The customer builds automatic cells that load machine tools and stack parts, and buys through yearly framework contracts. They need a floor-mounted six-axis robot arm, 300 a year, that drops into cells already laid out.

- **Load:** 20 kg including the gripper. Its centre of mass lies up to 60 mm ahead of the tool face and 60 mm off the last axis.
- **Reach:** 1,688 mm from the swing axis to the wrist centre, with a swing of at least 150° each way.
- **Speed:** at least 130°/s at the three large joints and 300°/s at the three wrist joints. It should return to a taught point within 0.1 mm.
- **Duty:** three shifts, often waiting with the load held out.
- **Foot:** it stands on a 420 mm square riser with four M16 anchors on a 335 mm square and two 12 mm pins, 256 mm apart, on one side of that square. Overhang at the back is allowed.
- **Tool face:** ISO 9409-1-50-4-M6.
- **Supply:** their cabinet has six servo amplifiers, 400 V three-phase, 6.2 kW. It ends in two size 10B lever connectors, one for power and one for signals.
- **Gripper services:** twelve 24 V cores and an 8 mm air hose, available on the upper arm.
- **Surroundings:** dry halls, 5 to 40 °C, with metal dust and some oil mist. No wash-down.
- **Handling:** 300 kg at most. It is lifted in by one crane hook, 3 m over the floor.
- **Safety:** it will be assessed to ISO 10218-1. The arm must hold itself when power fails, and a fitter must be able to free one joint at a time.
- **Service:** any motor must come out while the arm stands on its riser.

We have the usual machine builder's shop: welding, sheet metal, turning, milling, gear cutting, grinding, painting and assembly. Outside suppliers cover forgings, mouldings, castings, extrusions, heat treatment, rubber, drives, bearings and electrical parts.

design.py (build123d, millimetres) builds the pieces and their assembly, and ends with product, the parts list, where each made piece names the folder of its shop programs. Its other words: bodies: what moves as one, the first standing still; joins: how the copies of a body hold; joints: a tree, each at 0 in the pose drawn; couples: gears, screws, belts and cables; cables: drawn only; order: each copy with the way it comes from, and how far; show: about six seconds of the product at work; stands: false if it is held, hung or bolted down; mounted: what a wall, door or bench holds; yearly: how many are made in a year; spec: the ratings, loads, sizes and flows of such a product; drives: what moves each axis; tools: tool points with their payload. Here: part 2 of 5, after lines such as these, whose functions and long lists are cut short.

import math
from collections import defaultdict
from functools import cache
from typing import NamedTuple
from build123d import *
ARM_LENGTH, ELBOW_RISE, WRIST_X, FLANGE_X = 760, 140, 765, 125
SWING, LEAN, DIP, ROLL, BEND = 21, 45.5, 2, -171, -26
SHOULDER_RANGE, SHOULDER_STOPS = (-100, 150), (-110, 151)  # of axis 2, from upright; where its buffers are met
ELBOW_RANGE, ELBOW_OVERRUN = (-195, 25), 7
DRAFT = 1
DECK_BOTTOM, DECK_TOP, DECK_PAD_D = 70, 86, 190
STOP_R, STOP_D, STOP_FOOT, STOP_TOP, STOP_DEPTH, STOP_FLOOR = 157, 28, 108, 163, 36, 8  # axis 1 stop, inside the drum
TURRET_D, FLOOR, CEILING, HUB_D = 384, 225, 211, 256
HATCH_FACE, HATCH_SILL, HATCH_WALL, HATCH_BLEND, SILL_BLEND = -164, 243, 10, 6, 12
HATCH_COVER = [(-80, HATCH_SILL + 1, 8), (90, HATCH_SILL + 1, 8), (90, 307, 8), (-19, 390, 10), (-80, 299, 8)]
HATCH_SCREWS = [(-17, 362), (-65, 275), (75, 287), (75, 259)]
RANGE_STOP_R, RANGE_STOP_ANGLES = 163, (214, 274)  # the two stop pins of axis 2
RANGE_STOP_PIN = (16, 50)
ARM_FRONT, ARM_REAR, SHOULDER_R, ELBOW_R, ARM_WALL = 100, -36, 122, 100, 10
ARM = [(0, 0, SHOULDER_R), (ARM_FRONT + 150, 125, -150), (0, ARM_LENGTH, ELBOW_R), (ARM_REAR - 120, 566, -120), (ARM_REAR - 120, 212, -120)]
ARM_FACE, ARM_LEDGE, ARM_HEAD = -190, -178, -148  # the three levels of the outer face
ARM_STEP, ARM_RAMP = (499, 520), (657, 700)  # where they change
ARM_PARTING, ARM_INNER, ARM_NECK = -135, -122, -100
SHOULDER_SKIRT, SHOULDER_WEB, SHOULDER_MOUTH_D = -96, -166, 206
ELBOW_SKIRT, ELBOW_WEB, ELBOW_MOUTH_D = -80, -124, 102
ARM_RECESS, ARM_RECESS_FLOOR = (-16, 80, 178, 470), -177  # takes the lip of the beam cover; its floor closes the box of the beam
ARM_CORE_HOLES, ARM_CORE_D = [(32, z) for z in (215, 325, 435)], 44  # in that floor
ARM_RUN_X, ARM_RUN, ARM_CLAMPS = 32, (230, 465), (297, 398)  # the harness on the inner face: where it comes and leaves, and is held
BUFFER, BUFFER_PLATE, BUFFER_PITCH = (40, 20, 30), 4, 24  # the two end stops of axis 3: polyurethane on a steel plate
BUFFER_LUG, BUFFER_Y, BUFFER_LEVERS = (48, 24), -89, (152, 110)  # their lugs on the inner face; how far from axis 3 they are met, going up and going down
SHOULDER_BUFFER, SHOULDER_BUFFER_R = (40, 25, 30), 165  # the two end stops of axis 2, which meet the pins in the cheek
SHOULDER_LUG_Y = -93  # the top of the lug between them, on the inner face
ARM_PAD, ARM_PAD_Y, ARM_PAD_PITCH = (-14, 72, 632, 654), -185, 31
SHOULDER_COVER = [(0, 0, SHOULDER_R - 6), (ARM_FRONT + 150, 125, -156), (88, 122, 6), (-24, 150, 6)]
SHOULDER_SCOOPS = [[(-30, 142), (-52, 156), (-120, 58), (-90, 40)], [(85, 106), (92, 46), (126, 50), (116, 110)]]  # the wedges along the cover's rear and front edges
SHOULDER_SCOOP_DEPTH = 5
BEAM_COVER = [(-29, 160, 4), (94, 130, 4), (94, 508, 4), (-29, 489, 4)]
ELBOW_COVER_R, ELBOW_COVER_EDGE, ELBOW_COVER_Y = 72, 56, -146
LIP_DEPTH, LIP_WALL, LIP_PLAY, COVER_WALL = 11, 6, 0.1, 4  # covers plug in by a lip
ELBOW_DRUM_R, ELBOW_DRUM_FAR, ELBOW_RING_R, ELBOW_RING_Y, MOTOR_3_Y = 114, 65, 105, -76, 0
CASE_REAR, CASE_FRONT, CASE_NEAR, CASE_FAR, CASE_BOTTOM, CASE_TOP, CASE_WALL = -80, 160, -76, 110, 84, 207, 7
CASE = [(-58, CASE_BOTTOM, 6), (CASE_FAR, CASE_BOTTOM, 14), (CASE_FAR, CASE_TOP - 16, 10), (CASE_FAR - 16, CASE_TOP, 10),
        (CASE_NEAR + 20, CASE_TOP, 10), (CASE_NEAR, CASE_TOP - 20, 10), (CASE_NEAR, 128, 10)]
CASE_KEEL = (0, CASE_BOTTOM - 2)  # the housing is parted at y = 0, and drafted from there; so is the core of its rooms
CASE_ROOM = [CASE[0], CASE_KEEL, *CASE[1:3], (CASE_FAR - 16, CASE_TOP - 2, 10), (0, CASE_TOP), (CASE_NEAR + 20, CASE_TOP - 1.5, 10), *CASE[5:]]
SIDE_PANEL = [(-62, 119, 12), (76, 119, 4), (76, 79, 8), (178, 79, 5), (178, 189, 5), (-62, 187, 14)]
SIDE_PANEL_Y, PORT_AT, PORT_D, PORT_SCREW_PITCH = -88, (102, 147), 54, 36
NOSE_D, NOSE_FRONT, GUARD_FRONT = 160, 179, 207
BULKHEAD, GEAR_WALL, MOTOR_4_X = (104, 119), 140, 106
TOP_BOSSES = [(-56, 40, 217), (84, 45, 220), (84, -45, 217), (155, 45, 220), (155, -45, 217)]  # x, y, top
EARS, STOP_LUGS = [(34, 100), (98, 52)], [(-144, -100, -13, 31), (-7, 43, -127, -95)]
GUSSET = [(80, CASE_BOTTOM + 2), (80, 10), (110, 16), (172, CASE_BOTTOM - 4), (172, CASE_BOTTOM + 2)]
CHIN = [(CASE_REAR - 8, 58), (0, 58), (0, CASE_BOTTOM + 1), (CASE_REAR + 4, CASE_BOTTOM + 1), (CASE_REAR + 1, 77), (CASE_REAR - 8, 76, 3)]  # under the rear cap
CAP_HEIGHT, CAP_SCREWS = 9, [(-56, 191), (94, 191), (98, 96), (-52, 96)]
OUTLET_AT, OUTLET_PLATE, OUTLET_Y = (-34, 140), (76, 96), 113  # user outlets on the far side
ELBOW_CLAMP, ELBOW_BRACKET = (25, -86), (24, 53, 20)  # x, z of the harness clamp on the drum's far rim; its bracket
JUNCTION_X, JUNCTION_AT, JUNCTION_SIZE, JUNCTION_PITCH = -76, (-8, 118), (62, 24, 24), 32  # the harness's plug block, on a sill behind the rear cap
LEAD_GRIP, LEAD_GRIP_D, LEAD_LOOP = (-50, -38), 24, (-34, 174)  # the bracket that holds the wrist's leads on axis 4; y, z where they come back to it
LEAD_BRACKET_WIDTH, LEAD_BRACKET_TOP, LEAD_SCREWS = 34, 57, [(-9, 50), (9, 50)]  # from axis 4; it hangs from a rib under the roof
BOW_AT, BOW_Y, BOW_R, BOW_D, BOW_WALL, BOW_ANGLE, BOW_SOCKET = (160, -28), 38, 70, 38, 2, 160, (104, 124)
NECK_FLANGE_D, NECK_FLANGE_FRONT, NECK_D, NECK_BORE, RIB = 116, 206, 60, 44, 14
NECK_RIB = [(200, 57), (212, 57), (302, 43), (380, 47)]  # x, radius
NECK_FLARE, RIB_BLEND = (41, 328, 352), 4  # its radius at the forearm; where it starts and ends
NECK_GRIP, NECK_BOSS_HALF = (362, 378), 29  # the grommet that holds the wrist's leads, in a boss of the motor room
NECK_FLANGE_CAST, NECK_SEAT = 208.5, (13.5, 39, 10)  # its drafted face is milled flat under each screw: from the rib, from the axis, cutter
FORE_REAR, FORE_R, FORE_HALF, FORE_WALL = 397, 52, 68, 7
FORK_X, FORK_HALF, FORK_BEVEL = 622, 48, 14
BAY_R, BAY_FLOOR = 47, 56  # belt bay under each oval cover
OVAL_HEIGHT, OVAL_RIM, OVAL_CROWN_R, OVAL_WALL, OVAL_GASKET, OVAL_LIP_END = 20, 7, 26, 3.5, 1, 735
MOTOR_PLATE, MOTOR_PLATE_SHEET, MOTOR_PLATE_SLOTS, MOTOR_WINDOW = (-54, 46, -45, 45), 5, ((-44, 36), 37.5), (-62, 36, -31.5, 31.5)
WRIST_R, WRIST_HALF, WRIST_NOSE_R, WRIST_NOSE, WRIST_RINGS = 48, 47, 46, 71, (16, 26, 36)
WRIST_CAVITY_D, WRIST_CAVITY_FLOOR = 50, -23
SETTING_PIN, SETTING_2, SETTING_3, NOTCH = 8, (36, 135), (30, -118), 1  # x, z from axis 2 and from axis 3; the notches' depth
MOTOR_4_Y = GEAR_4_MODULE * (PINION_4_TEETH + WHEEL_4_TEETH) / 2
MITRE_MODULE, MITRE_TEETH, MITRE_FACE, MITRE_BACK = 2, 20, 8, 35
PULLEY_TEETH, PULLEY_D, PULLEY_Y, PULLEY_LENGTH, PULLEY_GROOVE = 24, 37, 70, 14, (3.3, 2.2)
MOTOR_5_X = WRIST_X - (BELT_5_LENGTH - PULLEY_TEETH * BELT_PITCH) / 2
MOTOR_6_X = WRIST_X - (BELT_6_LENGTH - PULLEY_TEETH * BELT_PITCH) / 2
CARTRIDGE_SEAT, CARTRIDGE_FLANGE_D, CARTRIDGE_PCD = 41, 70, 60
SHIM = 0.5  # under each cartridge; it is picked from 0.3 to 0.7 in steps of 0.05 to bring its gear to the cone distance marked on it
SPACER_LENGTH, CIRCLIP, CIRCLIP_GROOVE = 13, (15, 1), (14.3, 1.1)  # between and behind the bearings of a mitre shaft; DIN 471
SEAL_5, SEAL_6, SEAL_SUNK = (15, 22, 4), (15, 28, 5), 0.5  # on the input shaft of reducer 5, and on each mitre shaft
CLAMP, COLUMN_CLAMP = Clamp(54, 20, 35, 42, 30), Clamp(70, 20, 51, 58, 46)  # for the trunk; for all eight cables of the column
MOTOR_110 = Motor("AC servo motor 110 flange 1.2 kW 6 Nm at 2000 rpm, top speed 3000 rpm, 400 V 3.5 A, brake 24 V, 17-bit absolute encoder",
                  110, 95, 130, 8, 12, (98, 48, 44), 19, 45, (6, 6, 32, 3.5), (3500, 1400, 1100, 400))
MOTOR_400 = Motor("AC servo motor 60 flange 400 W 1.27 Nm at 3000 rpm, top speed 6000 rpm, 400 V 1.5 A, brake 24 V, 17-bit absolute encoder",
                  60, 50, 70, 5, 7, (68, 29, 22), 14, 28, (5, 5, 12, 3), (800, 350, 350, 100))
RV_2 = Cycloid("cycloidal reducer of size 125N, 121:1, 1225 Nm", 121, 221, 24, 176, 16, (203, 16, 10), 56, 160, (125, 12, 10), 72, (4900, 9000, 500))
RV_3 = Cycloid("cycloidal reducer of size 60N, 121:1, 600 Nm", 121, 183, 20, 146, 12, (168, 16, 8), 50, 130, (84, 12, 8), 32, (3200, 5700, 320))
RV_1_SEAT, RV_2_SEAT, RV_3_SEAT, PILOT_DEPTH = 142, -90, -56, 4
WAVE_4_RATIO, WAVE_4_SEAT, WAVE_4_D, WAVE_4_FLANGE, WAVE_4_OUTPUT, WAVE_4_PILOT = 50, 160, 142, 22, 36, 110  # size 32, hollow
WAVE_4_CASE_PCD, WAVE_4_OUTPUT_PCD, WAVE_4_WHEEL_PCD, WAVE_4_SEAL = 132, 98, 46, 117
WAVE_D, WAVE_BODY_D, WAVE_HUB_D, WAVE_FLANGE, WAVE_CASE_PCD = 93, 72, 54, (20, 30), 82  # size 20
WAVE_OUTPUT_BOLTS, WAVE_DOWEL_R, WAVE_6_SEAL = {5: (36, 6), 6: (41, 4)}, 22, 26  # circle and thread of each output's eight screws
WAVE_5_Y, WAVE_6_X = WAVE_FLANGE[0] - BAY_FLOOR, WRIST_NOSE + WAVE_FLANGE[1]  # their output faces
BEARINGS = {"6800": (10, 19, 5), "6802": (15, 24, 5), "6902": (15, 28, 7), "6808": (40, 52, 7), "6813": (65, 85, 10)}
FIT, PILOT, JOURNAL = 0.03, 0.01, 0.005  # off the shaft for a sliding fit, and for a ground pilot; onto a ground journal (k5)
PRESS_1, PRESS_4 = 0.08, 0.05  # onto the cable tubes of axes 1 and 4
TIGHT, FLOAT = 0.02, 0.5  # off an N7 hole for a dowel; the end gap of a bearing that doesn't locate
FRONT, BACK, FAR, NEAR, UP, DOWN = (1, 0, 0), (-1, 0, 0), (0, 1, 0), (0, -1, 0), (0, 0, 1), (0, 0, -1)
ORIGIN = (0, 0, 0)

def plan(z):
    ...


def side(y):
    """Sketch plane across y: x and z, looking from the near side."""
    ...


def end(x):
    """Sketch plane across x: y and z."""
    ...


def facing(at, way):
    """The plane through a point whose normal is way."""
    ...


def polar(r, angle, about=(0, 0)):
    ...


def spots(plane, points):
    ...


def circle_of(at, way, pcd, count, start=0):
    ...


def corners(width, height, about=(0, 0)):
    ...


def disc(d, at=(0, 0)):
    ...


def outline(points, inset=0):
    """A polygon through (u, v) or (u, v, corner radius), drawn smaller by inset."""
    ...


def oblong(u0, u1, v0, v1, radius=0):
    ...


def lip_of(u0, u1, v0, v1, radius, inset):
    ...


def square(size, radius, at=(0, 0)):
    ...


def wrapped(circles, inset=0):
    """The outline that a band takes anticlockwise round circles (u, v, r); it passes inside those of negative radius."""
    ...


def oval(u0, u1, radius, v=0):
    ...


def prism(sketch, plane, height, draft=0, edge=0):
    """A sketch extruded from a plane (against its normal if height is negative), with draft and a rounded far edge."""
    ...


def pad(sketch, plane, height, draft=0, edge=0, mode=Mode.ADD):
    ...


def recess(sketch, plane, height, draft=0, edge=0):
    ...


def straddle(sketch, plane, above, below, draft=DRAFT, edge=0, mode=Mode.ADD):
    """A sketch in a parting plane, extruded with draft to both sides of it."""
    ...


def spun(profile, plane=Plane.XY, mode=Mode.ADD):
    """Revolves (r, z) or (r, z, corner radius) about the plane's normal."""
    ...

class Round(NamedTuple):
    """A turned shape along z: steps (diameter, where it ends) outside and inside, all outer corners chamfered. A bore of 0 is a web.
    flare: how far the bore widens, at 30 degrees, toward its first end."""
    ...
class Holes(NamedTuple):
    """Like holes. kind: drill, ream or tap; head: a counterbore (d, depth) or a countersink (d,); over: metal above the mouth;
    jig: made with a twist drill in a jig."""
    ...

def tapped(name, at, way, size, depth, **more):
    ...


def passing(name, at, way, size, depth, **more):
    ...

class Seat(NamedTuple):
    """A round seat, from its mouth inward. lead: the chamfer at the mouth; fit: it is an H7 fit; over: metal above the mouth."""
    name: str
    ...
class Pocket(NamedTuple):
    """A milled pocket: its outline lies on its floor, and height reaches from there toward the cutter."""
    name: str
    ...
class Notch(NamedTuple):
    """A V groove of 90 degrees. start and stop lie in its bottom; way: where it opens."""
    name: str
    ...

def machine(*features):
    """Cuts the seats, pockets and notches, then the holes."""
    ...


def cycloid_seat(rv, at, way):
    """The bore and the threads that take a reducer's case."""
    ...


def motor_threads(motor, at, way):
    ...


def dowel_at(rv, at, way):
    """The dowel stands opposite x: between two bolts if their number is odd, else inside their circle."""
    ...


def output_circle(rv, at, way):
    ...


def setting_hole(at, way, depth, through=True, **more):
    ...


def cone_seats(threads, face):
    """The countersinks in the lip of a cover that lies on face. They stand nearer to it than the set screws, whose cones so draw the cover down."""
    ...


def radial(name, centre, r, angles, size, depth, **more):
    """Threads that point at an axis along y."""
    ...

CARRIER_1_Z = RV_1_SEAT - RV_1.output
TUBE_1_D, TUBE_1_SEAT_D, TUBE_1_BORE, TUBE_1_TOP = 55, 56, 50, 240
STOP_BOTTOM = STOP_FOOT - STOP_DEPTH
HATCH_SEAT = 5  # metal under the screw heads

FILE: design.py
HATCH_COVER_HOLES = passing("hatch screws", spots(side(HATCH_FACE - HATCH_SEAT), HATCH_SCREWS), NEAR, 6, HATCH_SEAT, head=(22, 0), over=26)


@cache
def hatch_cover_body():
    """Its face continues the turret's drum."""
    with BuildPart() as hollow:
        with BuildSketch() as inner:
            add(outline(HATCH_COVER, 6))
            with Locations(*HATCH_SCREWS):
                Circle(18, mode=Mode.SUBTRACT)
        pad(inner.sketch, side(HATCH_FACE + 4), 36, 2 * DRAFT)
        pad(disc(TURRET_D - 6), plan(FLOOR), 200, mode=Mode.INTERSECT)
    with BuildPart() as body:
        pad(outline(HATCH_COVER), side(HATCH_FACE), 34, 2 * DRAFT)
        pad(disc(TURRET_D + 4), plan(FLOOR), 200, mode=Mode.INTERSECT)
        fillet(body.faces().sort_by(Axis.Y)[0].edges(), 4)
        add(hollow.part, mode=Mode.SUBTRACT)
    return body.part


def make_hatch_cover():
    with BuildPart() as part:
        add(hatch_cover_body())
        machine(HATCH_COVER_HOLES)
    return part.part


# ================================================================ lower arm and its covers
def buffer_foot(turned, x, z, way):
    """The foot of a lug. With axis 3 turned so far, its buffer looks along way at the point x, z of the elbow housing."""
    elbow = Pos(0, 0, ARM_LENGTH) * Rot(0, LEAN + DIP + turned, 0)
    return elbow * Plane((x, ARM_PARTING, z), way, FAR).location * Pos(-BUFFER[2], 0, 0)


def shoulder_foot(turned, angle, way):
    """The foot of one flank of the shoulder's lug. With axis 2 turned so far, its buffer meets the stop pin at angle; way is 1 going forward."""
    pin = Rot(0, -angle - turned, 0) * Plane((SHOULDER_BUFFER_R, ARM_PARTING, 0), (0, 0, -way), FAR).location
    return pin * Pos(-RANGE_STOP_PIN[0] / 2 - SHOULDER_BUFFER[2], 0, 0)


def buffer_seat(foot, y):
    return Plane(foot * Rot(0, -DRAFT, 0) * Pos(0, 0, y - ARM_PARTING) * Plane.YZ.location)


def buffer_threads(name, seats):
    return [tapped(name, spots(seat, BUFFER_SCREWS), tuple(seat.z_dir), 5, 12, jig=True) for seat in seats]


BUFFER_FEET = [buffer_foot(ELBOW_RANGE[0] - ELBOW_OVERRUN, SIDE_PANEL[0][0], BUFFER_LEVERS[0], FRONT),  # met by the rear edge of the housing's side panel
               buffer_foot(ELBOW_RANGE[1] + ELBOW_OVERRUN, BUFFER_LEVERS[1], SIDE_PANEL[2][1], UP)]  # and by its lower edge
BUFFER_SEATS = [buffer_seat(foot, BUFFER_Y) for foot in BUFFER_FEET]
BUFFER_SCREWS = [(k * BUFFER_PITCH / 2, 0) for k in (-1, 1)]
BUFFER_THREADS = buffer_threads("elbow buffer", BUFFER_SEATS)
# The buffers of axis 2 bear the loaded arm when its brake is released. In a crash the arm lands on the turret before a pin is overloaded, and the buffer is renewed
SHOULDER_FEET = [shoulder_foot(*stop) for stop in zip(SHOULDER_STOPS, RANGE_STOP_ANGLES, (-1, 1))]
SHOULDER_BUFFER_SEATS = [buffer_seat(foot, SHOULDER_LUG_Y - SHOULDER_BUFFER[1] / 2) for foot in SHOULDER_FEET]
SHOULDER_BUFFER_THREADS = buffer_threads("shoulder buffer", SHOULDER_BUFFER_SEATS)
CARRIER_2_Y, CARRIER_3_Y = RV_2_SEAT - RV_2.output, RV_3_SEAT - RV_3.output
ELBOW_COVER_POINTS = [(0, 0, ELBOW_COVER_R), (-52, 12 - ELBOW_COVER_EDGE, 12), (ELBOW_COVER_R - 12, 12 - ELBOW_COVER_EDGE, 12)]
ARM_CLAMP_THREADS = tapped("harness clamps", spots(side(ARM_INNER), [(ARM_RUN_X + k * CLAMP.pitch / 2, z) for z in ARM_CLAMPS for k in (-1, 1)]), FAR, 5, ARM_WALL, through=True)
SHOULDER_COVER_THREADS = radial("shoulder cover", (0, ARM_FACE + 7, 0), SHOULDER_R - 1, (20, 205, 290), 6, SHOULDER_R - 1 - SHOULDER_MOUTH_D / 2)
ELBOW_COVER_THREADS = radial("elbow cover", (0, ELBOW_COVER_Y + 7, ARM_LENGTH), ELBOW_R - 1, (0, 75, 150), 6, ELBOW_R - 1 - ELBOW_MOUTH_D / 2, head=(7, 30))
BEAM_COVER_THREADS = [tapped("beam cover", [(x, ARM_FACE + 7, z) for z in (230, 420)], way, 6, 19, through=True) for x, way in ((ARM_FRONT - 1, FRONT), (ARM_REAR + 1, BACK))]
CARRIER_2_HOLES = passing("carrier 2 bolts", output_circle(RV_2, (0, SHOULDER_WEB, 0), NEAR), NEAR, RV_2.output_bolts[2], CARRIER_2_Y - SHOULDER_WEB + PILOT_DEPTH)
CARRIER_3_HOLES = passing("carrier 3 bolts", output_circle(RV_3, (0, ELBOW_WEB, ARM_LENGTH), NEAR), NEAR, RV_3.output_bolts[2], CARRIER_3_Y - ELBOW_WEB + PILOT_DEPTH)
CARRIER_GREASE = [tapped("grease plug", [(0, web, z)], NEAR, 10, carrier - web, through=True) for web, carrier, z in ((SHOULDER_WEB, CARRIER_2_Y, 0), (ELBOW_WEB, CARRIER_3_Y, ARM_LENGTH))]
ARM_INSIDE = [
    Seat("carrier 2 seat", (0, CARRIER_2_Y + PILOT_DEPTH, 0), FAR, RV_2.output_d, PILOT_DEPTH, 0.5, True),
    Seat("carrier 3 seat", (0, CARRIER_3_Y + PILOT_DEPTH, ARM_LENGTH), FAR, RV_3.output_d, PILOT_DEPTH, 0.5, True),
    Holes("carrier dowel", dowel_at(RV_2, (0, CARRIER_2_Y, 0), FAR), FAR, "ream", 10 - TIGHT, CARRIER_2_Y - SHOULDER_WEB, True),
    Holes("carrier dowel", dowel_at(RV_3, (0, CARRIER_3_Y, ARM_LENGTH), FAR), FAR, "ream", 10 - TIGHT, CARRIER_3_Y - ELBOW_WEB, True),
    setting_hole((SETTING_2[0], ARM_INNER, SETTING_2[1]), FAR, ARM_WALL, over=1),
    setting_hole((SETTING_3[0], ARM_NECK - 2, ARM_LENGTH + SETTING_3[1]), FAR, 14, False, over=2, jig=True),
    ARM_CLAMP_THREADS, *BUFFER_THREADS, *SHOULDER_BUFFER_THREADS]
ARM_OUTSIDE = [
    Pocket("beam cover seat", side(ARM_FACE + LIP_DEPTH + 0.5), oblong(*ARM_RECESS, 14), LIP_DEPTH + 0.5),
    Pocket("elbow cover seat", side(ELBOW_COVER_Y), wrapped([(u, v + ARM_LENGTH, r) for u, v, r in ELBOW_COVER_POINTS], -0.5), 6),
    Seat("shoulder mouth", (0, ARM_FACE, 0), NEAR, SHOULDER_MOUTH_D, SHOULDER_WEB - ARM_FACE, 0.5),
    Seat("elbow mouth", (0, ELBOW_COVER_Y, ARM_LENGTH), NEAR, ELBOW_MOUTH_D, ELBOW_WEB - ELBOW_COVER_Y, 0.5),
    CARRIER_2_HOLES, CARRIER_3_HOLES, *CARRIER_GREASE,
    tapped("accessory pad", spots(side(ARM_PAD_Y), [(sum(ARM_PAD[:2]) / 2 + k * ARM_PAD_PITCH, sum(ARM_PAD[2:]) / 2) for k in (-1, 0, 1)]), NEAR, 6, 9)]


def arm_half(height, trim, edge):
    """The arm's outline drawn from its parting plane, trimmed by a view from the front, with a rounded rim."""
    with BuildPart() as half:
        pad(wrapped(ARM), side(ARM_PARTING), height, DRAFT)
        pad(outline(trim), end(-150), 300, mode=Mode.INTERSECT)
        walls = [f for f in half.faces() if abs(f.normal_at().Y) < 0.1]
        fillet([e for f in walls for e in f.edges() if min(abs(v.Y - ARM_PARTING) for v in e.vertices()) > 1], edge)
    return half.part


def shoulder_lug():
    """The wedge that carries the buffers of axis 2, in the parting plane"""
    ends = [(foot * Pos(0, k * BUFFER_LUG[0] / 2, 0)).position for foot in SHOULDER_FEET for k in (1, -1)]
    return outline([(at.X, at.Z, 3) for at in ends])


@cache
def arm_body():
    low, high = -SHOULDER_R - 10, ARM_LENGTH + ELBOW_R + 10
    rise = (ARM_STEP[1] - ARM_STEP[0]) / (ARM_FRONT - ARM_REAR)
    on_step = lambda u, beyond=0: (u, ARM_STEP[0] + rise * (u - ARM_REAR) + beyond)
    lug = prism(oblong(-BUFFER_LUG[1], 0, -BUFFER_LUG[0] / 2, BUFFER_LUG[0] / 2, 4), plan(0), ELBOW_SKIRT - ARM_PARTING, DRAFT, 2)
    with BuildSketch() as beam:
        add(wrapped(ARM))
        add(outline([(-150, low), (150, low), on_step(150), on_step(-150)]), mode=Mode.INTERSECT)
    with BuildPart() as body:
        add(arm_half(70, [(ARM_PARTING + 1, low), (ARM_PARTING + 1, high), (ARM_HEAD, high), (ARM_HEAD, ARM_RAMP[1], 12), (ARM_LEDGE, ARM_RAMP[0], 16), (ARM_LEDGE, low)], 11))
        add(arm_half(-50, [(ARM_PARTING - 1, low), (ARM_INNER, low), (ARM_INNER, 560, 60), (ARM_NECK, 650, 60), (ARM_NECK, high), (ARM_PARTING - 1, high)], 8))
        pad(beam.sketch, side(ARM_PARTING), ARM_PARTING - ARM_FACE, DRAFT, 4)
        pad(outline([on_step(ARM_REAR + 9, -14), on_step(ARM_FRONT - 9, -14), on_step(ARM_FRONT - 9, 13), on_step(ARM_REAR + 9, 13)]), side(ARM_LEDGE + 2), 10, 55)  # blend of the step
        pad(oblong(*ARM_PAD, 2), side(ARM_LEDGE + 3), ARM_LEDGE - ARM_PAD_Y + 3, 3 * DRAFT)
        pad(disc(2 * SHOULDER_R), side(ARM_PARTING), ARM_PARTING - SHOULDER_SKIRT, DRAFT, 2)
        pad(disc(2 * ELBOW_R, (0, ARM_LENGTH)), side(ARM_PARTING), ARM_PARTING - ELBOW_SKIRT, DRAFT, 2)
        add(BUFFER_FEET[0] * lug)  # the lug that stands free is blended in; the other leans on the skirt
        fillet(body.edges(Select.NEW), 5)
        add(BUFFER_FEET[1] * lug)
        pad(shoulder_lug(), side(ARM_PARTING), ARM_PARTING - SHOULDER_LUG_Y, DRAFT, 2)
        fillet(body.edges(Select.NEW), 3)
        recess(disc(RV_2.d + 8), side(SHOULDER_SKIRT), SHOULDER_SKIRT - CARRIER_2_Y - PILOT_DEPTH, 1.5, 4)  # skirts round the reducers
        recess(disc(RV_3.d + 4, (0, ARM_LENGTH)), side(ELBOW_SKIRT), ELBOW_SKIRT - CARRIER_3_Y - PILOT_DEPTH, 1.5, 3)
    return body.part


def arm_recess():
    """The recess under the beam cover, as cast."""
    return prism(lip_of(*ARM_RECESS, 14, 2.5), side(ARM_FACE - 5), ARM_FACE - 5 - ARM_RECESS_FLOOR, 2 * DRAFT, 2)


@cache
def arm_room():
    """The hollow of the beam: a closed box, which bears the torsion that axis 1 puts into it. Only the core's three prints pierce it"""
    u0, u1, inner, outer = ARM_REAR + ARM_WALL, ARM_FRONT - ARM_WALL, ARM_INNER - ARM_WALL, ARM_RECESS_FLOOR + ARM_WALL
    with BuildPart() as room:
        pad(outline([(u0 - 14, 132, 10), (u1, 100, 10), (u1, 640, 10), (u0 - 22, 640, 10), (u0, 580, 40), (u0, 185, 40)]), side(inner), inner - outer, 1.5, 4)
        for at in ARM_CORE_HOLES:
            pad(disc(ARM_CORE_D, at), side(outer + 1), outer - ARM_FACE + 30, 2 * DRAFT)
    return room.part


def make_lower_arm():
    with BuildPart() as part:
        add(arm_body())
        add(arm_recess(), mode=Mode.SUBTRACT)
        add(arm_room(), mode=Mode.SUBTRACT)
        machine(*ARM_INSIDE, *ARM_OUTSIDE, *SHOULDER_COVER_THREADS, *ELBOW_COVER_THREADS, *BEAM_COVER_THREADS)
    return part.part


class Cover(NamedTuple):
    """A cast cover: its joint face is z = 0, its lip lies below."""
    face: Sketch
    height: float
    draft: float
    edge: float
    lip: Sketch
    lip_depth: float
    hollow: Sketch
    seats: list


SHOULDER_PANEL = Cover(wrapped(SHOULDER_COVER), 12, 22, 2, disc(SHOULDER_MOUTH_D - 2 * LIP_PLAY), LIP_DEPTH, disc(SHOULDER_MOUTH_D - 2 * LIP_WALL),
                       cone_seats(SHOULDER_COVER_THREADS, side(ARM_FACE)))
BEAM_PANEL = Cover(outline(BEAM_COVER), 7, 3, 1.5, lip_of(*ARM_RECESS, 14, LIP_PLAY), LIP_DEPTH, lip_of(*ARM_RECESS, 14, LIP_WALL),
                   cone_seats(BEAM_COVER_THREADS, side(ARM_FACE)))
ELBOW_PANEL = Cover(wrapped(ELBOW_COVER_POINTS), 6, 3, 1.5, disc(ELBOW_MOUTH_D - 2 * LIP_PLAY), LIP_DEPTH, disc(ELBOW_MOUTH_D - 2 * LIP_WALL),
                    cone_seats(ELBOW_COVER_THREADS, facing((0, ELBOW_COVER_Y, ARM_LENGTH), NEAR)))


def arm_cover(cover):
    with BuildPart() as part:
        pad(cover.face, plan(0), cover.height, cover.draft, cover.edge)
        pad(cover.lip, plan(0), -cover.lip_depth)
        chamfer(part.faces().sort_by(Axis.Z)[0].edges(), 0.5)
        recess(cover.hollow, plan(-cover.lip_depth), cover.lip_depth + cover.height - COVER_WALL - 1, 3, 3)
    return part.part


def shoulder_cover_body():
    with BuildPart() as body:
        add(arm_cover(SHOULDER_PANEL))
        for scoop in SHOULDER_SCOOPS:
            recess(outline(scoop), plan(SHOULDER_PANEL.height), -SHOULDER_SCOOP_DEPTH, 45)
    return body.part


def seated(body, cover):
    with BuildPart() as part:
        add(body)
        machine(*cover.seats)
    return part.part


def make_shoulder_cover():
    return seated(shoulder_cover_body(), SHOULDER_PANEL)


def make_beam_cover():
    return seated(arm_cover(BEAM_PANEL), BEAM_PANEL)


def make_elbow_cover():
    return seated(arm_cover(ELBOW_PANEL), ELBOW_PANEL)


# ================================================================ elbow housing
AXIS_4 = (0, ELBOW_RISE)
MOTOR_4_AT = (MOTOR_4_Y, ELBOW_RISE)
BOW_TOP = BOW_AT[1] + BOW_R
TUBE_4_D, TUBE_4_BORE, TUBE_4_END = 28, 23, 200
OUTLET_SCREWS = corners(OUTLET_PLATE[0] - 12, OUTLET_PLATE[1] - 12, OUTLET_AT)
RV_3_BORE, RV_3_THREADS = cycloid_seat(RV_3, (0, RV_3_SEAT, 0), NEAR)
MOTOR_3_THREADS = motor_threads(MOTOR_110, (0, MOTOR_3_Y, 0), FAR)
MOTOR_4_THREADS = motor_threads(MOTOR_400, (MOTOR_4_X, *MOTOR_4_AT), BACK)._replace(depth=9)
WAVE_4_THREADS = tapped("reducer 4", circle_of((WAVE_4_SEAT, *AXIS_4), FRONT, WAVE_4_CASE_PCD, 12, 15), FRONT, 6, 15)
CAP_THREADS = tapped("rear cap", spots(end(CASE_REAR), CAP_SCREWS), BACK, 5, 12)
OUTLET_THREADS = tapped("outlet plate", spots(side(OUTLET_Y), OUTLET_SCREWS), FAR, 4, 11, through=True)
BOW_THREADS = tapped("conduit bow", [(sum(BOW_SOCKET) / 2 + 3, BOW_Y + 29, BOW_TOP)], FAR, 6, 10, through=True)
ELBOW_CLAMP_THREADS = tapped("harness clamp", spots(side(ELBOW_DRUM_FAR), [(ELBOW_CLAMP[0], ELBOW_CLAMP[1] + k * CLAMP.pitch / 2) for k in (-1, 1)]), FAR, 5, 13)
JUNCTION_SILL = JUNCTION_AT[1] - JUNCTION_SIZE[1] / 2
JUNCTION_SCREWS = [(JUNCTION_AT[0] + k * JUNCTION_PITCH / 2, JUNCTION_SILL - 7) for k in (-1, 1)]
JUNCTION_THREADS = tapped("plug block", spots(end(JUNCTION_X), JUNCTION_SCREWS), BACK, 3, 7)
LEAD_THREADS = tapped("lead bracket", spots(end(LEAD_GRIP[1]), [(y, ELBOW_RISE + z) for y, z in LEAD_SCREWS]), BACK, 4, 12, through=True)
LUG_Y = [(24, -12), (0, -66)]  # the faces of the two stop lugs
GREASE_3 = tapped("grease plug", [(-10, MOTOR_3_Y - 4, -63)], FAR, 8, 22, through=True)
PORT_THREADS = tapped("port flange", spots(side(SIDE_PANEL_Y), corners(PORT_SCREW_PITCH, PORT_D, PORT_AT)), NEAR, 4, 8, through=True)
GREASE_4 = tapped("gear room plugs", [((BULKHEAD[1] + GEAR_WALL) / 2, CASE_FAR, ELBOW_RISE + z) for z in (-28, 28)], FAR, 6, CASE_WALL, through=True, over=1)
HOUSING_NEAR = [
    Seat("reducer 3 recess", (0, ELBOW_RING_Y, 0), NEAR, RV_3.d + 3, RV_3_SEAT - ELBOW_RING_Y),
    RV_3_BORE, RV_3_THREADS,
    Seat("cable port", (PORT_AT[0], SIDE_PANEL_Y, PORT_AT[1]), NEAR, PORT_D, 9),
    PORT_THREADS,
    tapped("stop ears", spots(side(ELBOW_RING_Y), EARS), NEAR, 8, 12),
    setting_hole((SETTING_3[0], LUG_Y[1][1], SETTING_3[1]), NEAR, LUG_Y[1][0] - LUG_Y[1][1])]
HOUSING_FAR = [
    Pocket("motor 3 face", side(MOTOR_3_Y), square(MOTOR_110.square + 6, 11), -4),
    Seat("motor 3 pilot", (0, MOTOR_3_Y, 0), FAR, MOTOR_110.pilot, 27, 0.5, True),
    MOTOR_3_THREADS, GREASE_3, GREASE_4, OUTLET_THREADS, BOW_THREADS, ELBOW_CLAMP_THREADS]

HOUSING_FRONT = [
    Seat("reducer 4 recess", (NOSE_FRONT, *AXIS_4), FRONT, WAVE_4_D + 1, NOSE_FRONT - WAVE_4_SEAT),
    Seat("reducer 4 seat", (WAVE_4_SEAT, *AXIS_4), FRONT, WAVE_4_PILOT, WAVE_4_SEAT - GEAR_WALL + 1, 0.5, True),
    Seat("conduit socket", (BOW_SOCKET[1], BOW_Y, BOW_TOP), FRONT, BOW_D + 0.2, BOW_SOCKET[1] - BOW_SOCKET[0], 0.5),
    Seat("conduit passage", (BOW_SOCKET[0], BOW_Y, BOW_TOP), FRONT, BOW_D - 2 * BOW_WALL, 12),
    WAVE_4_THREADS]
HOUSING_REAR = [
    Pocket("motor 4 face", end(MOTOR_4_X), square(MOTOR_400.square + 6, 10.5, MOTOR_4_AT), -4),
    Seat("motor 4 pilot", (MOTOR_4_X, *MOTOR_4_AT), BACK, MOTOR_400.pilot, BULKHEAD[1] - MOTOR_4_X + 3, 0.5, True),
    Seat("tube shoulder", (BULKHEAD[0], *AXIS_4), BACK, 35, MOTOR_4_X - BULKHEAD[0], over=1),
    Seat("cable tube", (MOTOR_4_X, *AXIS_4), BACK, TUBE_4_D + 0.5, BULKHEAD[1] - MOTOR_4_X + 1, 0.5, True),
    Pocket("plug block seat", end(JUNCTION_X), oblong(JUNCTION_SCREWS[0][0] - 9, JUNCTION_SCREWS[1][0] + 9, JUNCTION_SILL - 14, JUNCTION_SILL + 10, 5.5), -4),
    Pocket("lead bracket seat", end(LEAD_GRIP[1]), oblong(-21, 21, ELBOW_RISE + 32, ELBOW_RISE + LEAD_BRACKET_TOP + 1, 5.5), -4),
    MOTOR_4_THREADS, CAP_THREADS, JUNCTION_THREADS, LEAD_THREADS,
    tapped("rear lug", [(STOP_LUGS[0][0], sum(LUG_Y[0]) / 2, sum(STOP_LUGS[0][2:]) / 2)], BACK, 12, 18)]
HOUSING_TOP = [tapped("load mounts", [(x, y, top)], UP, 8, 10) for x, y, top in TOP_BOSSES]


def clamp_bracket(grown):
    (x, z), (width, height, _) = ELBOW_CLAMP, ELBOW_BRACKET
    return lip_of(x - width / 2, x + width / 2, z - height / 2, z + height / 2, 5, -grown)


@cache
def housing_body():
    """All that stands out from its drum and its case runs to the parting plane; only the bosses and the pad on the top need a core."""
    drum, parting = facing((0, 0, 0), FAR), side(0)
    with BuildPart() as body:
        pad(outline([CASE[0], CASE_KEEL, *CASE[1:]]), end(CASE_REAR), CASE_FRONT - CASE_REAR + 2)
        straddle(oblong(CASE_REAR - 10, CASE_FRONT + 1, 0, CASE_TOP + 10), parting, 120, 120, mode=Mode.INTERSECT)
        spun([(0, ELBOW_RING_Y), (ELBOW_RING_R, ELBOW_RING_Y, 2), (ELBOW_RING_R + 0.3, RV_3_SEAT - 4), (ELBOW_DRUM_R - 2, RV_3_SEAT + 12, 30), (ELBOW_DRUM_R, 0),
              (ELBOW_DRUM_R - 1.2, ELBOW_DRUM_FAR, 3), (0, ELBOW_DRUM_FAR)], drum)
        straddle(outline(CHIN), parting, -RV_3_SEAT - 4, ELBOW_DRUM_FAR - 4)
        pad(outline(SIDE_PANEL, -0.7), parting, -SIDE_PANEL_Y, DRAFT, 4)
        spun([(0, BOW_SOCKET[1] - 2), (NOSE_D / 2 - 15, BOW_SOCKET[1] - 2), (NOSE_D / 2, GEAR_WALL, 10), (NOSE_D / 2, NOSE_FRONT), (0, NOSE_FRONT)], facing((0, *AXIS_4), FRONT))
        pad(oblong(CASE_REAR + 4, 66, -32, 32, 8), plan(CASE_TOP - 1), 5, 20)
        for x, y, top in TOP_BOSSES:
            pad(disc(27, (x, y)), plan(CASE_TOP - 18), top - CASE_TOP + 18, 2, 2)
        for u, v in EARS:
            pad(wrapped([(u, v, 16), (0.7 * u, 0.7 * v, 35)]), parting, -ELBOW_RING_Y, DRAFT, 2)
        straddle(outline(GUSSET), parting, 7, 7, 2 * DRAFT)
        pad(oblong(70, EARS[1][0], EARS[1][1], CASE_BOTTOM + 2), parting, -ELBOW_RING_Y - 8, DRAFT)  # web between the front ear and the case
        pad(oblong(60, BOW_SOCKET[1], BOW_TOP - 30, CASE_BOTTOM + 8, 5), parting, -BOW_Y - 29, DRAFT, 3)  # socket of the conduit bow
        for lug, (far, near), corner, edge in zip(STOP_LUGS, LUG_Y, (6, 8), (4, 3)):
            straddle(oblong(*lug, corner), parting, -near, far, edge=edge)
        pad(clamp_bracket(1), parting, -ELBOW_DRUM_FAR, DRAFT)
        pad(outline([(u, v, 5) for u, v in corners(*OUTLET_PLATE, OUTLET_AT)], -0.5), side(CASE_FAR - 6), CASE_FAR - OUTLET_Y - 6, 2 * DRAFT)
    return body.part


def case_room(rear, front):
    """A length of the case's inside."""
    with BuildPart() as room:
        pad(outline(CASE_ROOM, CASE_WALL), end(rear - 1), front - rear + 2)
        straddle(oblong(rear, front, 0, CASE_TOP + 10), side(0), 120, 120, mode=Mode.INTERSECT)
    return room.part


def wall_rib(x0, x1, z0, z1, tip, wall=CASE_NEAR - 14, edge=3):
    """Leaves metal in the motor room, from a side wall to y = tip, so that the core draws off it."""
    recess(oblong(x0, x1, z0, z1), side(wall), wall - tip, DRAFT, edge)


@cache
def motor_room():
    """The rooms of motors 3 and 4 and the cable way between them, with the prints of their core at the rear, at the drum's mouth and at the outlets"""
    inner, parting, rear, mouth = ELBOW_DRUM_R - CASE_WALL - 0.5, side(0), CASE_REAR - 45, ELBOW_DRUM_FAR + 10
    with BuildPart() as room:
        add(case_room(rear, BULKHEAD[0]))
        panel = [(-62, 119, 10), (73, 119, 10), (73, CASE_BOTTOM + 1, 10), (BULKHEAD[0] + 6, CASE_BOTTOM + 1, 10), (BULKHEAD[0] + 6, 186, 10), (-62, 186, 10)]
        pad(outline(panel, CASE_WALL), side(-40), -40 - SIDE_PANEL_Y - CASE_WALL, 1.5, 2)
        recess(disc(2 * ELBOW_DRUM_R + 1), side(RV_3_SEAT - 30), RV_3_SEAT - 30, DRAFT)
        for y, z in CAP_SCREWS:
            low, high = (z - 9, z + 25) if z > ELBOW_RISE else (z - 25, z + 9)
            wall_rib(rear - 10, CASE_REAR + 20, low, high, y - math.copysign(8.5, y), y + math.copysign(30, y), 7)
        wall_rib(JUNCTION_X - 3.5, JUNCTION_X + 13, CASE_BOTTOM - 10, JUNCTION_SILL + 0.5, JUNCTION_SCREWS[1][0] + 6, edge=2)
        wall_rib(LEAD_GRIP[1] - 3.5, LEAD_GRIP[1] + 12, ELBOW_RISE + 43, CASE_TOP + 10, LEAD_BRACKET_WIDTH / 2, edge=2)
        spun([(0, MOTOR_3_Y - 4), (88, MOTOR_3_Y - 4, 3), (90, -26, 5), (inner - 1, -26, 5), (inner, 0), (inner - 1.4, mouth), (55, mouth), (54, CASE_FAR), (0, CASE_FAR)], facing((0, 0, 0), FAR))
        recess(square(MOTOR_110.square + 5, 11), side(MOTOR_3_Y - 5), -7, 3 * DRAFT)
        recess(clamp_bracket(0.7), side(mouth + 1), mouth + 1 - ELBOW_DRUM_FAR + ELBOW_BRACKET[2], DRAFT)
        pad(oblong(-67, 67, 60, CASE_BOTTOM + CASE_WALL + 4, 3), parting, -mouth, DRAFT)
        pad(oblong(-63, BOW_SOCKET[0] - 7, BOW_TOP - 21, CASE_BOTTOM + 20, 10), parting, -BOW_Y - 21, DRAFT, 4)
        pad(oblong(OUTLET_AT[0] - 26, OUTLET_AT[0] + 26, OUTLET_AT[1] - 36, OUTLET_AT[1] + 36, 8), side(CASE_FAR - 12), -40, 2 * DRAFT)
    return room.part


def gear_room_3():
    return prism(disc(RV_3.spigot - 4), side(RV_3_SEAT - 30), -60, 2 * DRAFT, 3)


def gear_room_4():
    """The bulkhead shuts it off from the motor room"""
    return case_room(BULKHEAD[1], GEAR_WALL)


def make_elbow_housing():
    with BuildPart() as part:
        add(housing_body())
        add([motor_room(), gear_room_3(), gear_room_4()], mode=Mode.SUBTRACT)
        machine(*HOUSING_NEAR, *HOUSING_FAR, *HOUSING_FRONT, *HOUSING_REAR, *HOUSING_TOP)
    return part.part


CAP_HOLES = passing("cap screws", spots(plan(CAP_HEIGHT), [(-u, v) for u, v in CAP_SCREWS]), UP, 5, CAP_HEIGHT, head=(9.5, 5.2))


@cache
def rear_cap_body():
    shape = [(-u, v, r) for u, v, r in CASE[::-1]]
    with BuildPart() as body:
        pad(outline(shape), plan(0), CAP_HEIGHT, 4, 2)
        recess(outline(shape, CASE_WALL + 1), plan(0), CAP_HEIGHT - COVER_WALL, 5, 2)
        for u, v in CAP_SCREWS:
            pad(disc(19, (-u, v)), plan(CAP_HEIGHT - 3), 3 - CAP_HEIGHT, 5)
    return body.part


def make_rear_cap():
    with BuildPart() as part:
        add(rear_cap_body())
        machine(CAP_HOLES)
    return part.part


BOW_LEG = BOW_AT[0] - BOW_SOCKET[0]
BOW_TAIL = 20


def make_conduit_bow():
    with BuildPart() as part:
        with BuildLine(Plane.XZ) as path:
            Line((0, 0), (BOW_LEG, 0))
            JernArc((BOW_LEG, 0), (1, 0), BOW_R, -BOW_ANGLE)
            PolarLine(polar(BOW_R, 90 - BOW_ANGLE, (BOW_LEG, -BOW_R)), BOW_TAIL, -BOW_ANGLE)
        with BuildSketch(Plane.YZ):
            Circle(BOW_D / 2)
            Circle(BOW_D / 2 - BOW_WALL, mode=Mode.SUBTRACT)
        sweep(path=path.line)
    return part.part


# ================================================================ forearm and wrist
NECK_X = WAVE_4_SEAT + WAVE_4_OUTPUT
NECK_PILOT_D, NECK_PILOT, NECK_DOWEL_ANGLE = 60, 3, 45
OVAL_SCREWS_X = (410, 515, 620, 725)
MOTOR_PLATE_SCREWS = [(u, k * MOTOR_PLATE_SLOTS[1]) for u in MOTOR_PLATE_SLOTS[0] for k in (-1, 1)]
NECK_HOLES = passing("neck bolts", circle_of((NECK_X, 0, 0), BACK, WAVE_4_OUTPUT_PCD, 8, 22.5), BACK, 6, NECK_FLANGE_FRONT - NECK_X)
NECK_DOWEL = Holes("dowel", circle_of((NECK_X, 0, 0), FRONT, WAVE_4_OUTPUT_PCD, 1, NECK_DOWEL_ANGLE), BACK, "ream", 6 - TIGHT, NECK_FLANGE_FRONT - NECK_X, True)
FOREARM_NOTCHES = [Notch("zero of axis 4", *[(x, 0, NECK_RIB[1][1] - NOTCH) for x in (GUARD_FRONT + 2, GUARD_FRONT + 15)], UP),
                   Notch("zero of axis 5", *[(WRIST_X, y, FORE_R - NOTCH) for y in (FORK_HALF - 2, FORK_HALF + 12)], UP)]
TINE_THREADS = {way: tapped("tine", circle_of((WRIST_X, way[1] * BAY_FLOOR, 0), way, WAVE_CASE_PCD, 8, 22.5), way, 4, BAY_FLOOR - FORK_HALF, through=True) for way in (NEAR, FAR)}
PLATE_THREADS = {way: tapped("motor plate", spots(side(way[1] * BAY_FLOOR), [(x + u, v) for u, v in MOTOR_PLATE_SCREWS]), way, 4, 9, through=True)
                 for way, x in ((NEAR, MOTOR_5_X), (FAR, MOTOR_6_X))}
OVAL_THREADS = {way: tapped("oval covers", [(x, k * (FORE_HALF - 4), way[2] * FORE_R) for x in OVAL_SCREWS_X for k in (-1, 1)], way, 4, FORE_R - BAY_R, through=True)
                for way in (UP, DOWN)}
FOREARM_SIDES = {way: [
    Pocket("belt bay", side(way[1] * BAY_FLOOR), oval(FORE_REAR, WRIST_X, BAY_R), -way[1] * (FORE_HALF - BAY_FLOOR)),
    Seat("tine bore", (WRIST_X, way[1] * BAY_FLOOR, 0), way, WAVE_BODY_D, BAY_FLOOR - FORK_HALF + 4, 0.5, True),
    TINE_THREADS[way], PLATE_THREADS[way]] for way in (NEAR, FAR)}
FORK_R = 16
FORK = oblong(FORK_X, WRIST_X + FORE_R + 20, -FORK_HALF, FORK_HALF, FORK_R)


NECK_SEAT_SIDES = {way: [(Plane(ORIGIN, FRONT, way).offset(NECK_SEAT[1]), k) for k in (-1, 1)] for way in (UP, DOWN, NEAR, FAR)}


def neck_rib():
    """It thins toward its edge, so that the upright ones leave the sand."""
    with BuildPart() as rib:
        pad(outline([(NECK_RIB[0][0], 0), (NECK_RIB[-1][0], 0), *NECK_RIB[::-1]]), plan(0).rotated((-DRAFT, 0, 0)), RIB / 2 + 0.5, 3, 2)
        split(bisect_by=Plane.XY)
        mirror(about=Plane.XY)
    return rib.part


@cache
def forearm_body():
    axis = facing((0, 0, 0), FRONT)
    with BuildPart() as flange:
        pad(disc(NECK_FLANGE_D), end(NECK_X), NECK_FLANGE_CAST - NECK_X + 1)
        straddle(oblong(NECK_X - 10, NECK_FLANGE_CAST, -NECK_FLANGE_D, NECK_FLANGE_D), plan(0), NECK_FLANGE_D, NECK_FLANGE_D, mode=Mode.INTERSECT)
    with BuildPart() as body:
        pad(oval(FORE_REAR, WRIST_X, FORE_R), side(FORE_HALF), 2 * FORE_HALF)
        add(flange.part)
        pilot, neck, (root, flare, flared) = NECK_PILOT_D / 2, NECK_D / 2, NECK_FLARE
        spun([(0, NECK_X - NECK_PILOT), (pilot - 0.5, NECK_X - NECK_PILOT), (pilot, NECK_X - NECK_PILOT + 0.5), (pilot, NECK_X + 1), (neck + 9, NECK_X + 1), (neck + 9, NECK_FLANGE_FRONT + 1),
              (neck, NECK_FLANGE_FRONT + 1, 8), (neck, flare, 30), (root, flared), (root, FORE_REAR), (0, FORE_REAR)], axis)
        for angle in range(0, 360, 90):
            add(neck_rib().rotate(Axis.X, angle))
        with BuildSketch() as blends:
            Circle(neck - 0.2)
            for turned in (0, 90):
                Rectangle(NECK_D + 4 * RIB_BLEND, RIB - 0.6, turned)
            fillet(blends.vertices().sort_by_distance((0, 0, 0))[:8], RIB_BLEND)
        pad(blends.sketch, end(NECK_FLANGE_FRONT - 1), flared - NECK_FLANGE_FRONT)
        for way in (-1, 1):
            recess(oblong(FORK_X - FORK_BEVEL, FORK_X + 40, 1 - FORK_HALF, FORK_HALF - 1, 16), plan(way * FORE_R), -way * FORK_BEVEL, 45)
    return body.part


@cache
def forearm_room():
    """The motor room with its windows, and the bore of the neck; all is drafted from z = 0, where the core's box is parted"""
    inner, front, parting = FORE_R - FORE_WALL, FORK_X - FORK_BEVEL + 2, plan(0)
    with BuildPart() as room:
        pad(wrapped([(FORE_REAR, 0, inner), (front - 5, 6 - inner, 6), (front - 5, inner - 6, 6)]), side(FORE_HALF), 2 * FORE_HALF)
        straddle(oblong(NECK_X, front, -FORK_HALF, FORK_HALF, 3), parting, FORE_R, FORE_R, mode=Mode.INTERSECT)
        for way in (-1, 1):
            recess(oblong(NECK_X, NECK_GRIP[1] + 1, -NECK_BOSS_HALF - 1, NECK_BOSS_HALF + 1, 4), plan(way * FORE_R), -way * FORE_R, DRAFT)
        spun([(0, NECK_X - 45), (NECK_BORE / 2, NECK_X - 44), (NECK_BORE / 2, FORE_REAR), (0, FORE_REAR)], facing(ORIGIN, FRONT))
        for x in (MOTOR_5_X, MOTOR_6_X):
            straddle(oblong(x + MOTOR_WINDOW[0], x + MOTOR_WINDOW[1], -FORE_HALF, FORE_HALF), parting, MOTOR_WINDOW[3], -MOTOR_WINDOW[2], edge=4)
    return room.part


def make_forearm():
    with BuildPart() as part:
        add(forearm_body())
        add(forearm_room(), mode=Mode.SUBTRACT)
        recess(FORK, plan(-FORE_R - 1), 2 * FORE_R + 2)
        start, _, cutter = NECK_SEAT
        for floor, k in sum(NECK_SEAT_SIDES.values(), []):
            recess(wrapped([(NECK_FLANGE_FRONT + cutter / 2, k * v, cutter / 2) for v in (start, NECK_FLANGE_D)]), floor, NECK_FLANGE_D)
        machine(*FOREARM_SIDES[NEAR], *FOREARM_SIDES[FAR], NECK_HOLES, NECK_DOWEL, *OVAL_THREADS.values(), *FOREARM_NOTCHES)
    return part.part


OVAL_RING, OVAL_RING_DEPTH = oval(FORE_REAR, WRIST_X, BAY_R - LIP_PLAY), 2


def oval_lip():
    """The ring that locates the cover is deep, except over the wrist's reducer and cap."""
    with BuildSketch() as lip:
        add(OVAL_RING)
        add(oblong(0, OVAL_LIP_END, -FORE_R, FORE_R), mode=Mode.INTERSECT)
    return lip.sketch


OVAL_PANEL = Cover(oval(FORE_REAR, WRIST_X, FORE_R), OVAL_WALL + 0.5, 3, 1, oval_lip(), 7.5, oval(FORE_REAR, WRIST_X, FORE_R - OVAL_RIM - OVAL_WALL + 0.5),
                   cone_seats([holes._replace(at=[at for at in holes.at if at[1] < 0]) for holes in OVAL_THREADS.values()], side(-FORE_HALF - OVAL_GASKET)))


def oval_dome(inset):
    """The raised part of the oval cover: a flat crown on a rounded shoulder."""
    foot, crown, base, top = FORE_R - OVAL_RIM - inset, OVAL_CROWN_R - inset / 3, OVAL_PANEL.height - inset / 2, OVAL_HEIGHT - inset
    with BuildSketch(end(0)) as half:
        with BuildLine():
            Polyline((crown, top), (0, top), (0, 1), (foot, 1), (foot, base))
            SagittaArc((foot, base), (crown, top), -1.8)
        make_face()
    with BuildPart() as dome:
        for x, turned in ((FORE_REAR, 0), (WRIST_X, 180)):
            section = (Pos(x, 0, 0) * Rot(0, 0, turned) * half.sketch).face()
            revolve(section, Axis((x, 0, 0), UP), 180)
            extrude(section, WRIST_X - FORE_REAR, dir=polar(1, turned))
    return dome.part


@cache
def oval_cover_body():
    with BuildPart() as part:
        pad(OVAL_PANEL.face, plan(0), OVAL_PANEL.height, OVAL_PANEL.draft, OVAL_PANEL.edge)
        add(oval_dome(0))
        pad(OVAL_PANEL.lip, plan(0), -OVAL_PANEL.lip_depth)
        pad(OVAL_RING, plan(0), -OVAL_RING_DEPTH)
        add(oval_dome(OVAL_WALL), mode=Mode.SUBTRACT)
        recess(OVAL_PANEL.hollow, plan(-OVAL_PANEL.lip_depth), OVAL_PANEL.lip_depth + 1, 2 * DRAFT)
    return part.part


def make_oval_cover():
    return seated(oval_cover_body(), OVAL_PANEL)


CARTRIDGE_THREADS = {way: tapped("cartridge", circle_of(tuple(Vector(way) * CARTRIDGE_SEAT), way, CARTRIDGE_PCD, 4, 45), way, 4, 9) for way in (FAR, FRONT)}
WAVE_6_THREADS = tapped("reducer 6", circle_of((WRIST_NOSE, 0, 0), FRONT, WAVE_CASE_PCD, 8, 22.5), FRONT, 4, 12)
# Eight M6 at 8 kN each hold 170 N m by friction, and press 180 MPa into the casting, which is heat-treated to T6; the dowel clocks the joint
WRIST_OUTPUT_HOLES = passing("output screws", circle_of((0, WRIST_CAVITY_FLOOR, 0), FAR, WAVE_OUTPUT_BOLTS[5][0], 8, 22.5), FAR, WAVE_OUTPUT_BOLTS[5][1],
                             WRIST_CAVITY_FLOOR - WAVE_5_Y + 2, head=(10.5, 6.2))
WRIST_BOSS_X, WRIST_BOSS_TOP = 60, 52
WRIST_NEAR = [
    Seat("room for reducer 5", (0, -WRIST_HALF, 0), NEAR, WAVE_BODY_D + 3, WRIST_HALF + WAVE_5_Y - 2),
    Seat("output seat", (0, WAVE_5_Y - 2, 0), NEAR, WAVE_HUB_D, 2, 0.5, True),
    Holes("dowel", [(-WAVE_DOWEL_R, WAVE_5_Y, 0)], NEAR, "ream", 4 - TIGHT, 6)]
WRIST_FAR = [
    Seat("cartridge flange", (0, WRIST_HALF, 0), FAR, CARTRIDGE_FLANGE_D, WRIST_HALF - CARTRIDGE_SEAT),
    Seat("gear room", (0, CARTRIDGE_SEAT, 0), FAR, WRIST_CAVITY_D, CARTRIDGE_SEAT - WRIST_CAVITY_FLOOR, 0.5, True),
    WRIST_OUTPUT_HOLES, CARTRIDGE_THREADS[FAR]]
WRIST_FRONT = [
    Seat("reducer 6 seat", (WRIST_NOSE, 0, 0), FRONT, CARTRIDGE_FLANGE_D, WRIST_NOSE - CARTRIDGE_SEAT, 0.5, True),
    Seat("cartridge seat", (CARTRIDGE_SEAT, 0, 0), FRONT, WRIST_CAVITY_D, 8, 0.5, True),
    Seat("gear passage", (CARTRIDGE_SEAT - 8, 0, 0), FRONT, 45, 25),
    CARTRIDGE_THREADS[FRONT], WAVE_6_THREADS]
WRIST_GREASE = [tapped("grease plug", [(WRIST_BOSS_X, 0, way[2] * WRIST_BOSS_TOP)], way, 6, WRIST_BOSS_TOP - CARTRIDGE_FLANGE_D / 2, through=True) for way in (UP, DOWN)]
MITRE_GREASE = radial("gear room plug", (0, 0, 0), WRIST_R, (135, 225), 6, WRIST_R - WRIST_CAVITY_D / 2)
WRIST_NOTCHES = [Notch("zero of axis 5", *[(0, y, WRIST_R - NOTCH) for y in (WRIST_HALF - 7, WRIST_HALF + 2)], UP),
                 Notch("zero of axis 6", *[(x, 0, WRIST_BOSS_TOP - NOTCH) for x in (WRIST_BOSS_X + 5, WRIST_NOSE)], UP)]


@cache
def wrist_body():
    with BuildPart() as body:
        pad(disc(2 * WRIST_R), side(WRIST_HALF), 2 * WRIST_HALF)
        for y in [k * y for y in WRIST_RINGS for k in (-1, 1)]:
            spun([(WRIST_R + 1, -3), (WRIST_R - 1.2, 0, 1.5), (WRIST_R + 1, 3)], side(y), Mode.SUBTRACT)
        pad(oblong(WRIST_BOSS_X - 24, WRIST_BOSS_X + 6, -9, 9, 4), side(WRIST_HALF), 2 * WRIST_HALF)
        pad(disc(2 * WRIST_NOSE_R), end(0), WRIST_NOSE)
        for height in (-WRIST_BOSS_TOP, WRIST_BOSS_TOP):
            pad(oblong(WRIST_BOSS_X - 12, WRIST_BOSS_X + 9, -11, 11, 5), plan(0), height, 1.5, 2)
    return body.part


def make_wrist_body():
    with BuildPart() as part:
        add(wrist_body())
        machine(*WRIST_NEAR, *WRIST_FAR, *WRIST_FRONT, *WRIST_GREASE, *MITRE_GREASE, *WRIST_NOTCHES)
    return part.part


# ================================================================ turned pieces
TUBE_1 = Round(DECK_BOTTOM - 4, [(62, DECK_BOTTOM), (TUBE_1_SEAT_D + PRESS_1, CARRIER_1_Z), (TUBE_1_D, TUBE_1_TOP)], [(TUBE_1_BORE, TUBE_1_TOP)], 1)
TUBE_4 = Round(MOTOR_4_X - 3, [(33, MOTOR_4_X), (TUBE_4_D + 0.5 + PRESS_4, BULKHEAD[1]), (TUBE_4_D, TUBE_4_END)], [(TUBE_4_BORE, TUBE_4_END)])


def liner(tube, bore, collar, flare):
    """One of the two like halves that are pressed into a cable tube, so that the cables slide on acetal and leave it by a flared mouth; z counts from the tube's end."""
    half = (tube.outside[-1][1] - tube.start) / 2 - 0.5
    seat, (start, width, height) = tube.inside[0][0], LINER_BEAD
    return Round(-LINER_COLLAR, [(collar, 0), (seat + 2 * height, start + width), (seat + LINER_PRESS, half)], [(bore, half)], 0.3, flare)


def liner_neck(shape):
    """The groove between a liner's collar and its bead."""
    return 0, LINER_BEAD[0], shape.outside[-1][0]


def bead_grooves(tube):
    """Start, width and diameter of the groove inside each end of a cable tube."""
    start, width, depth = BEAD_GROOVE
    return [(z, width, tube.inside[0][0] + 2 * depth) for z in (tube.start + start, tube.outside[-1][1] - start - width)]


LINER_COLLAR, LINER_PRESS = 5, 0.1
LINER_BEAD, BEAD_GROOVE = (3, 2, 0.4), (2.7, 3, 0.5)  # a liner's bead snaps into a groove of its tube: distance from the tube's end, width and height of each
LINER_1, LINER_4 = liner(TUBE_1, 46, TUBE_1_D - 1, 3), liner(TUBE_4, 20, TUBE_4_D - 1, 2.5)
# The stop pin gives way before the castings do: at 1.3 kN m it bends with 32 kN on its 41 mm lever, and takes the 450 J of the stretched
# arm at full speed in 20 degrees. With axis 1 at -84 degrees the turret's stop hatch stands over it. It is looked at through the hatch,
# and drawn out through it by a rod in its thread, once the set screw in the drum is slack; the hatch is long enough for a bent one
STOP_PIN = Round(STOP_BOTTOM, [(STOP_D - FIT, STOP_TOP)], edge=1)
STOP_PIN_THREAD = tapped("draw thread", [(0, 0, STOP_TOP)], UP, 8, 14)
GUARD_SEAT, GUARD_GRIP = WAVE_4_SEAT + WAVE_4_FLANGE, 10
GUARD = Round(NOSE_FRONT + 1, [(NOSE_D, 197), (NOSE_D - 5, GUARD_FRONT)], [(WAVE_4_D + 0.1, GUARD_SEAT), (NECK_FLANGE_D + 2, GUARD_FRONT)], 1)
GUARD_HOLES = passing("reducer 4 bolts", circle_of((0, 0, GUARD_FRONT), UP, WAVE_4_CASE_PCD, 12, 15), UP, 6, GUARD_FRONT - GUARD_SEAT,
                      head=(10.5, GUARD_FRONT - GUARD_SEAT - GUARD_GRIP))
GUARD_NOTCH = Notch("zero of axis 4", *[(0, r, GUARD_FRONT - NOTCH) for r in (NECK_FLANGE_D / 2 - 1, NOSE_D / 2)], UP)

# the mitre gears' shafts and cartridges are alike on axis 5 and axis 6; z counts from the wrist centre
MITRE_FRONT, SHAFT_END, TINE_BEARING_Y = 15.6, PULLEY_Y + PULLEY_LENGTH, 54
# Head, gear, inner ring, spacer, inner ring and circlip lie face to face. The spacer is faced 0.02 longer than the cartridge's
# shoulders lie apart, so that the second bearing is pressed home on it and not through the balls
SPACER_Z = MITRE_BACK + BEARINGS["6902"][2]
OUTER_BEARING_Z = SPACER_Z + SPACER_LENGTH
CIRCLIP_Z, SEAL_6_Z = OUTER_BEARING_Z + BEARINGS["6902"][2], PULLEY_Y - SEAL_SUNK - SEAL_6[2]
SPACER = Round(SPACER_Z, [(18.5, OUTER_BEARING_Z)], [(15.05, OUTER_BEARING_Z)], 0.3)
CARTRIDGE = Round(MITRE_BACK, [(WRIST_CAVITY_D - PILOT, CARTRIDGE_SEAT + SHIM), (CARTRIDGE_FLANGE_D - 1, WRIST_HALF), (43.5, TINE_BEARING_Y), (40 + JOURNAL, PULLEY_Y)],
                  [(28, SPACER_Z), (24, OUTER_BEARING_Z), (28, PULLEY_Y)])
PILOT_RING, PILOT_GROOVE = (47.5, 1.5), (MITRE_BACK + 2, 2, WRIST_CAVITY_D - 2.4)  # the O-ring on its pilot; start, width and diameter of the groove
CARTRIDGE_HOLES = passing("flange screws", circle_of((0, 0, WRIST_HALF), UP, CARTRIDGE_PCD, 4, 45), UP, 4, WRIST_HALF - CARTRIDGE_SEAT - SHIM)
MITRE_SHAFT = Round(MITRE_FRONT - 2, [(19, MITRE_FRONT), (15 + JOURNAL, PULLEY_Y), (14 - FIT, SHAFT_END)], edge=0.4)
MITRE_SHAFT_KEYS = [(15, 25), (14, PULLEY_Y + PULLEY_LENGTH / 2)]  # diameter, middle
MITRE_SHAFT_GROOVE = (CIRCLIP_Z, *CIRCLIP_GROOVE[::-1])
TINE_CAP_TOP = BAY_FLOOR + 5
TINE_CAP = Round(TINE_BEARING_Y - 1, [(WAVE_BODY_D - FIT, BAY_FLOOR), (WAVE_D, TINE_CAP_TOP), (62, TINE_CAP_TOP + 2)], [(52, TINE_BEARING_Y + 7 + FLOAT), (47, TINE_CAP_TOP + 2)])
TINE_CAP_HOLES = passing("cap screws", circle_of((0, 0, TINE_CAP_TOP), UP, WAVE_CASE_PCD, 8, 22.5), UP, 4, TINE_CAP_TOP - BAY_FLOOR)
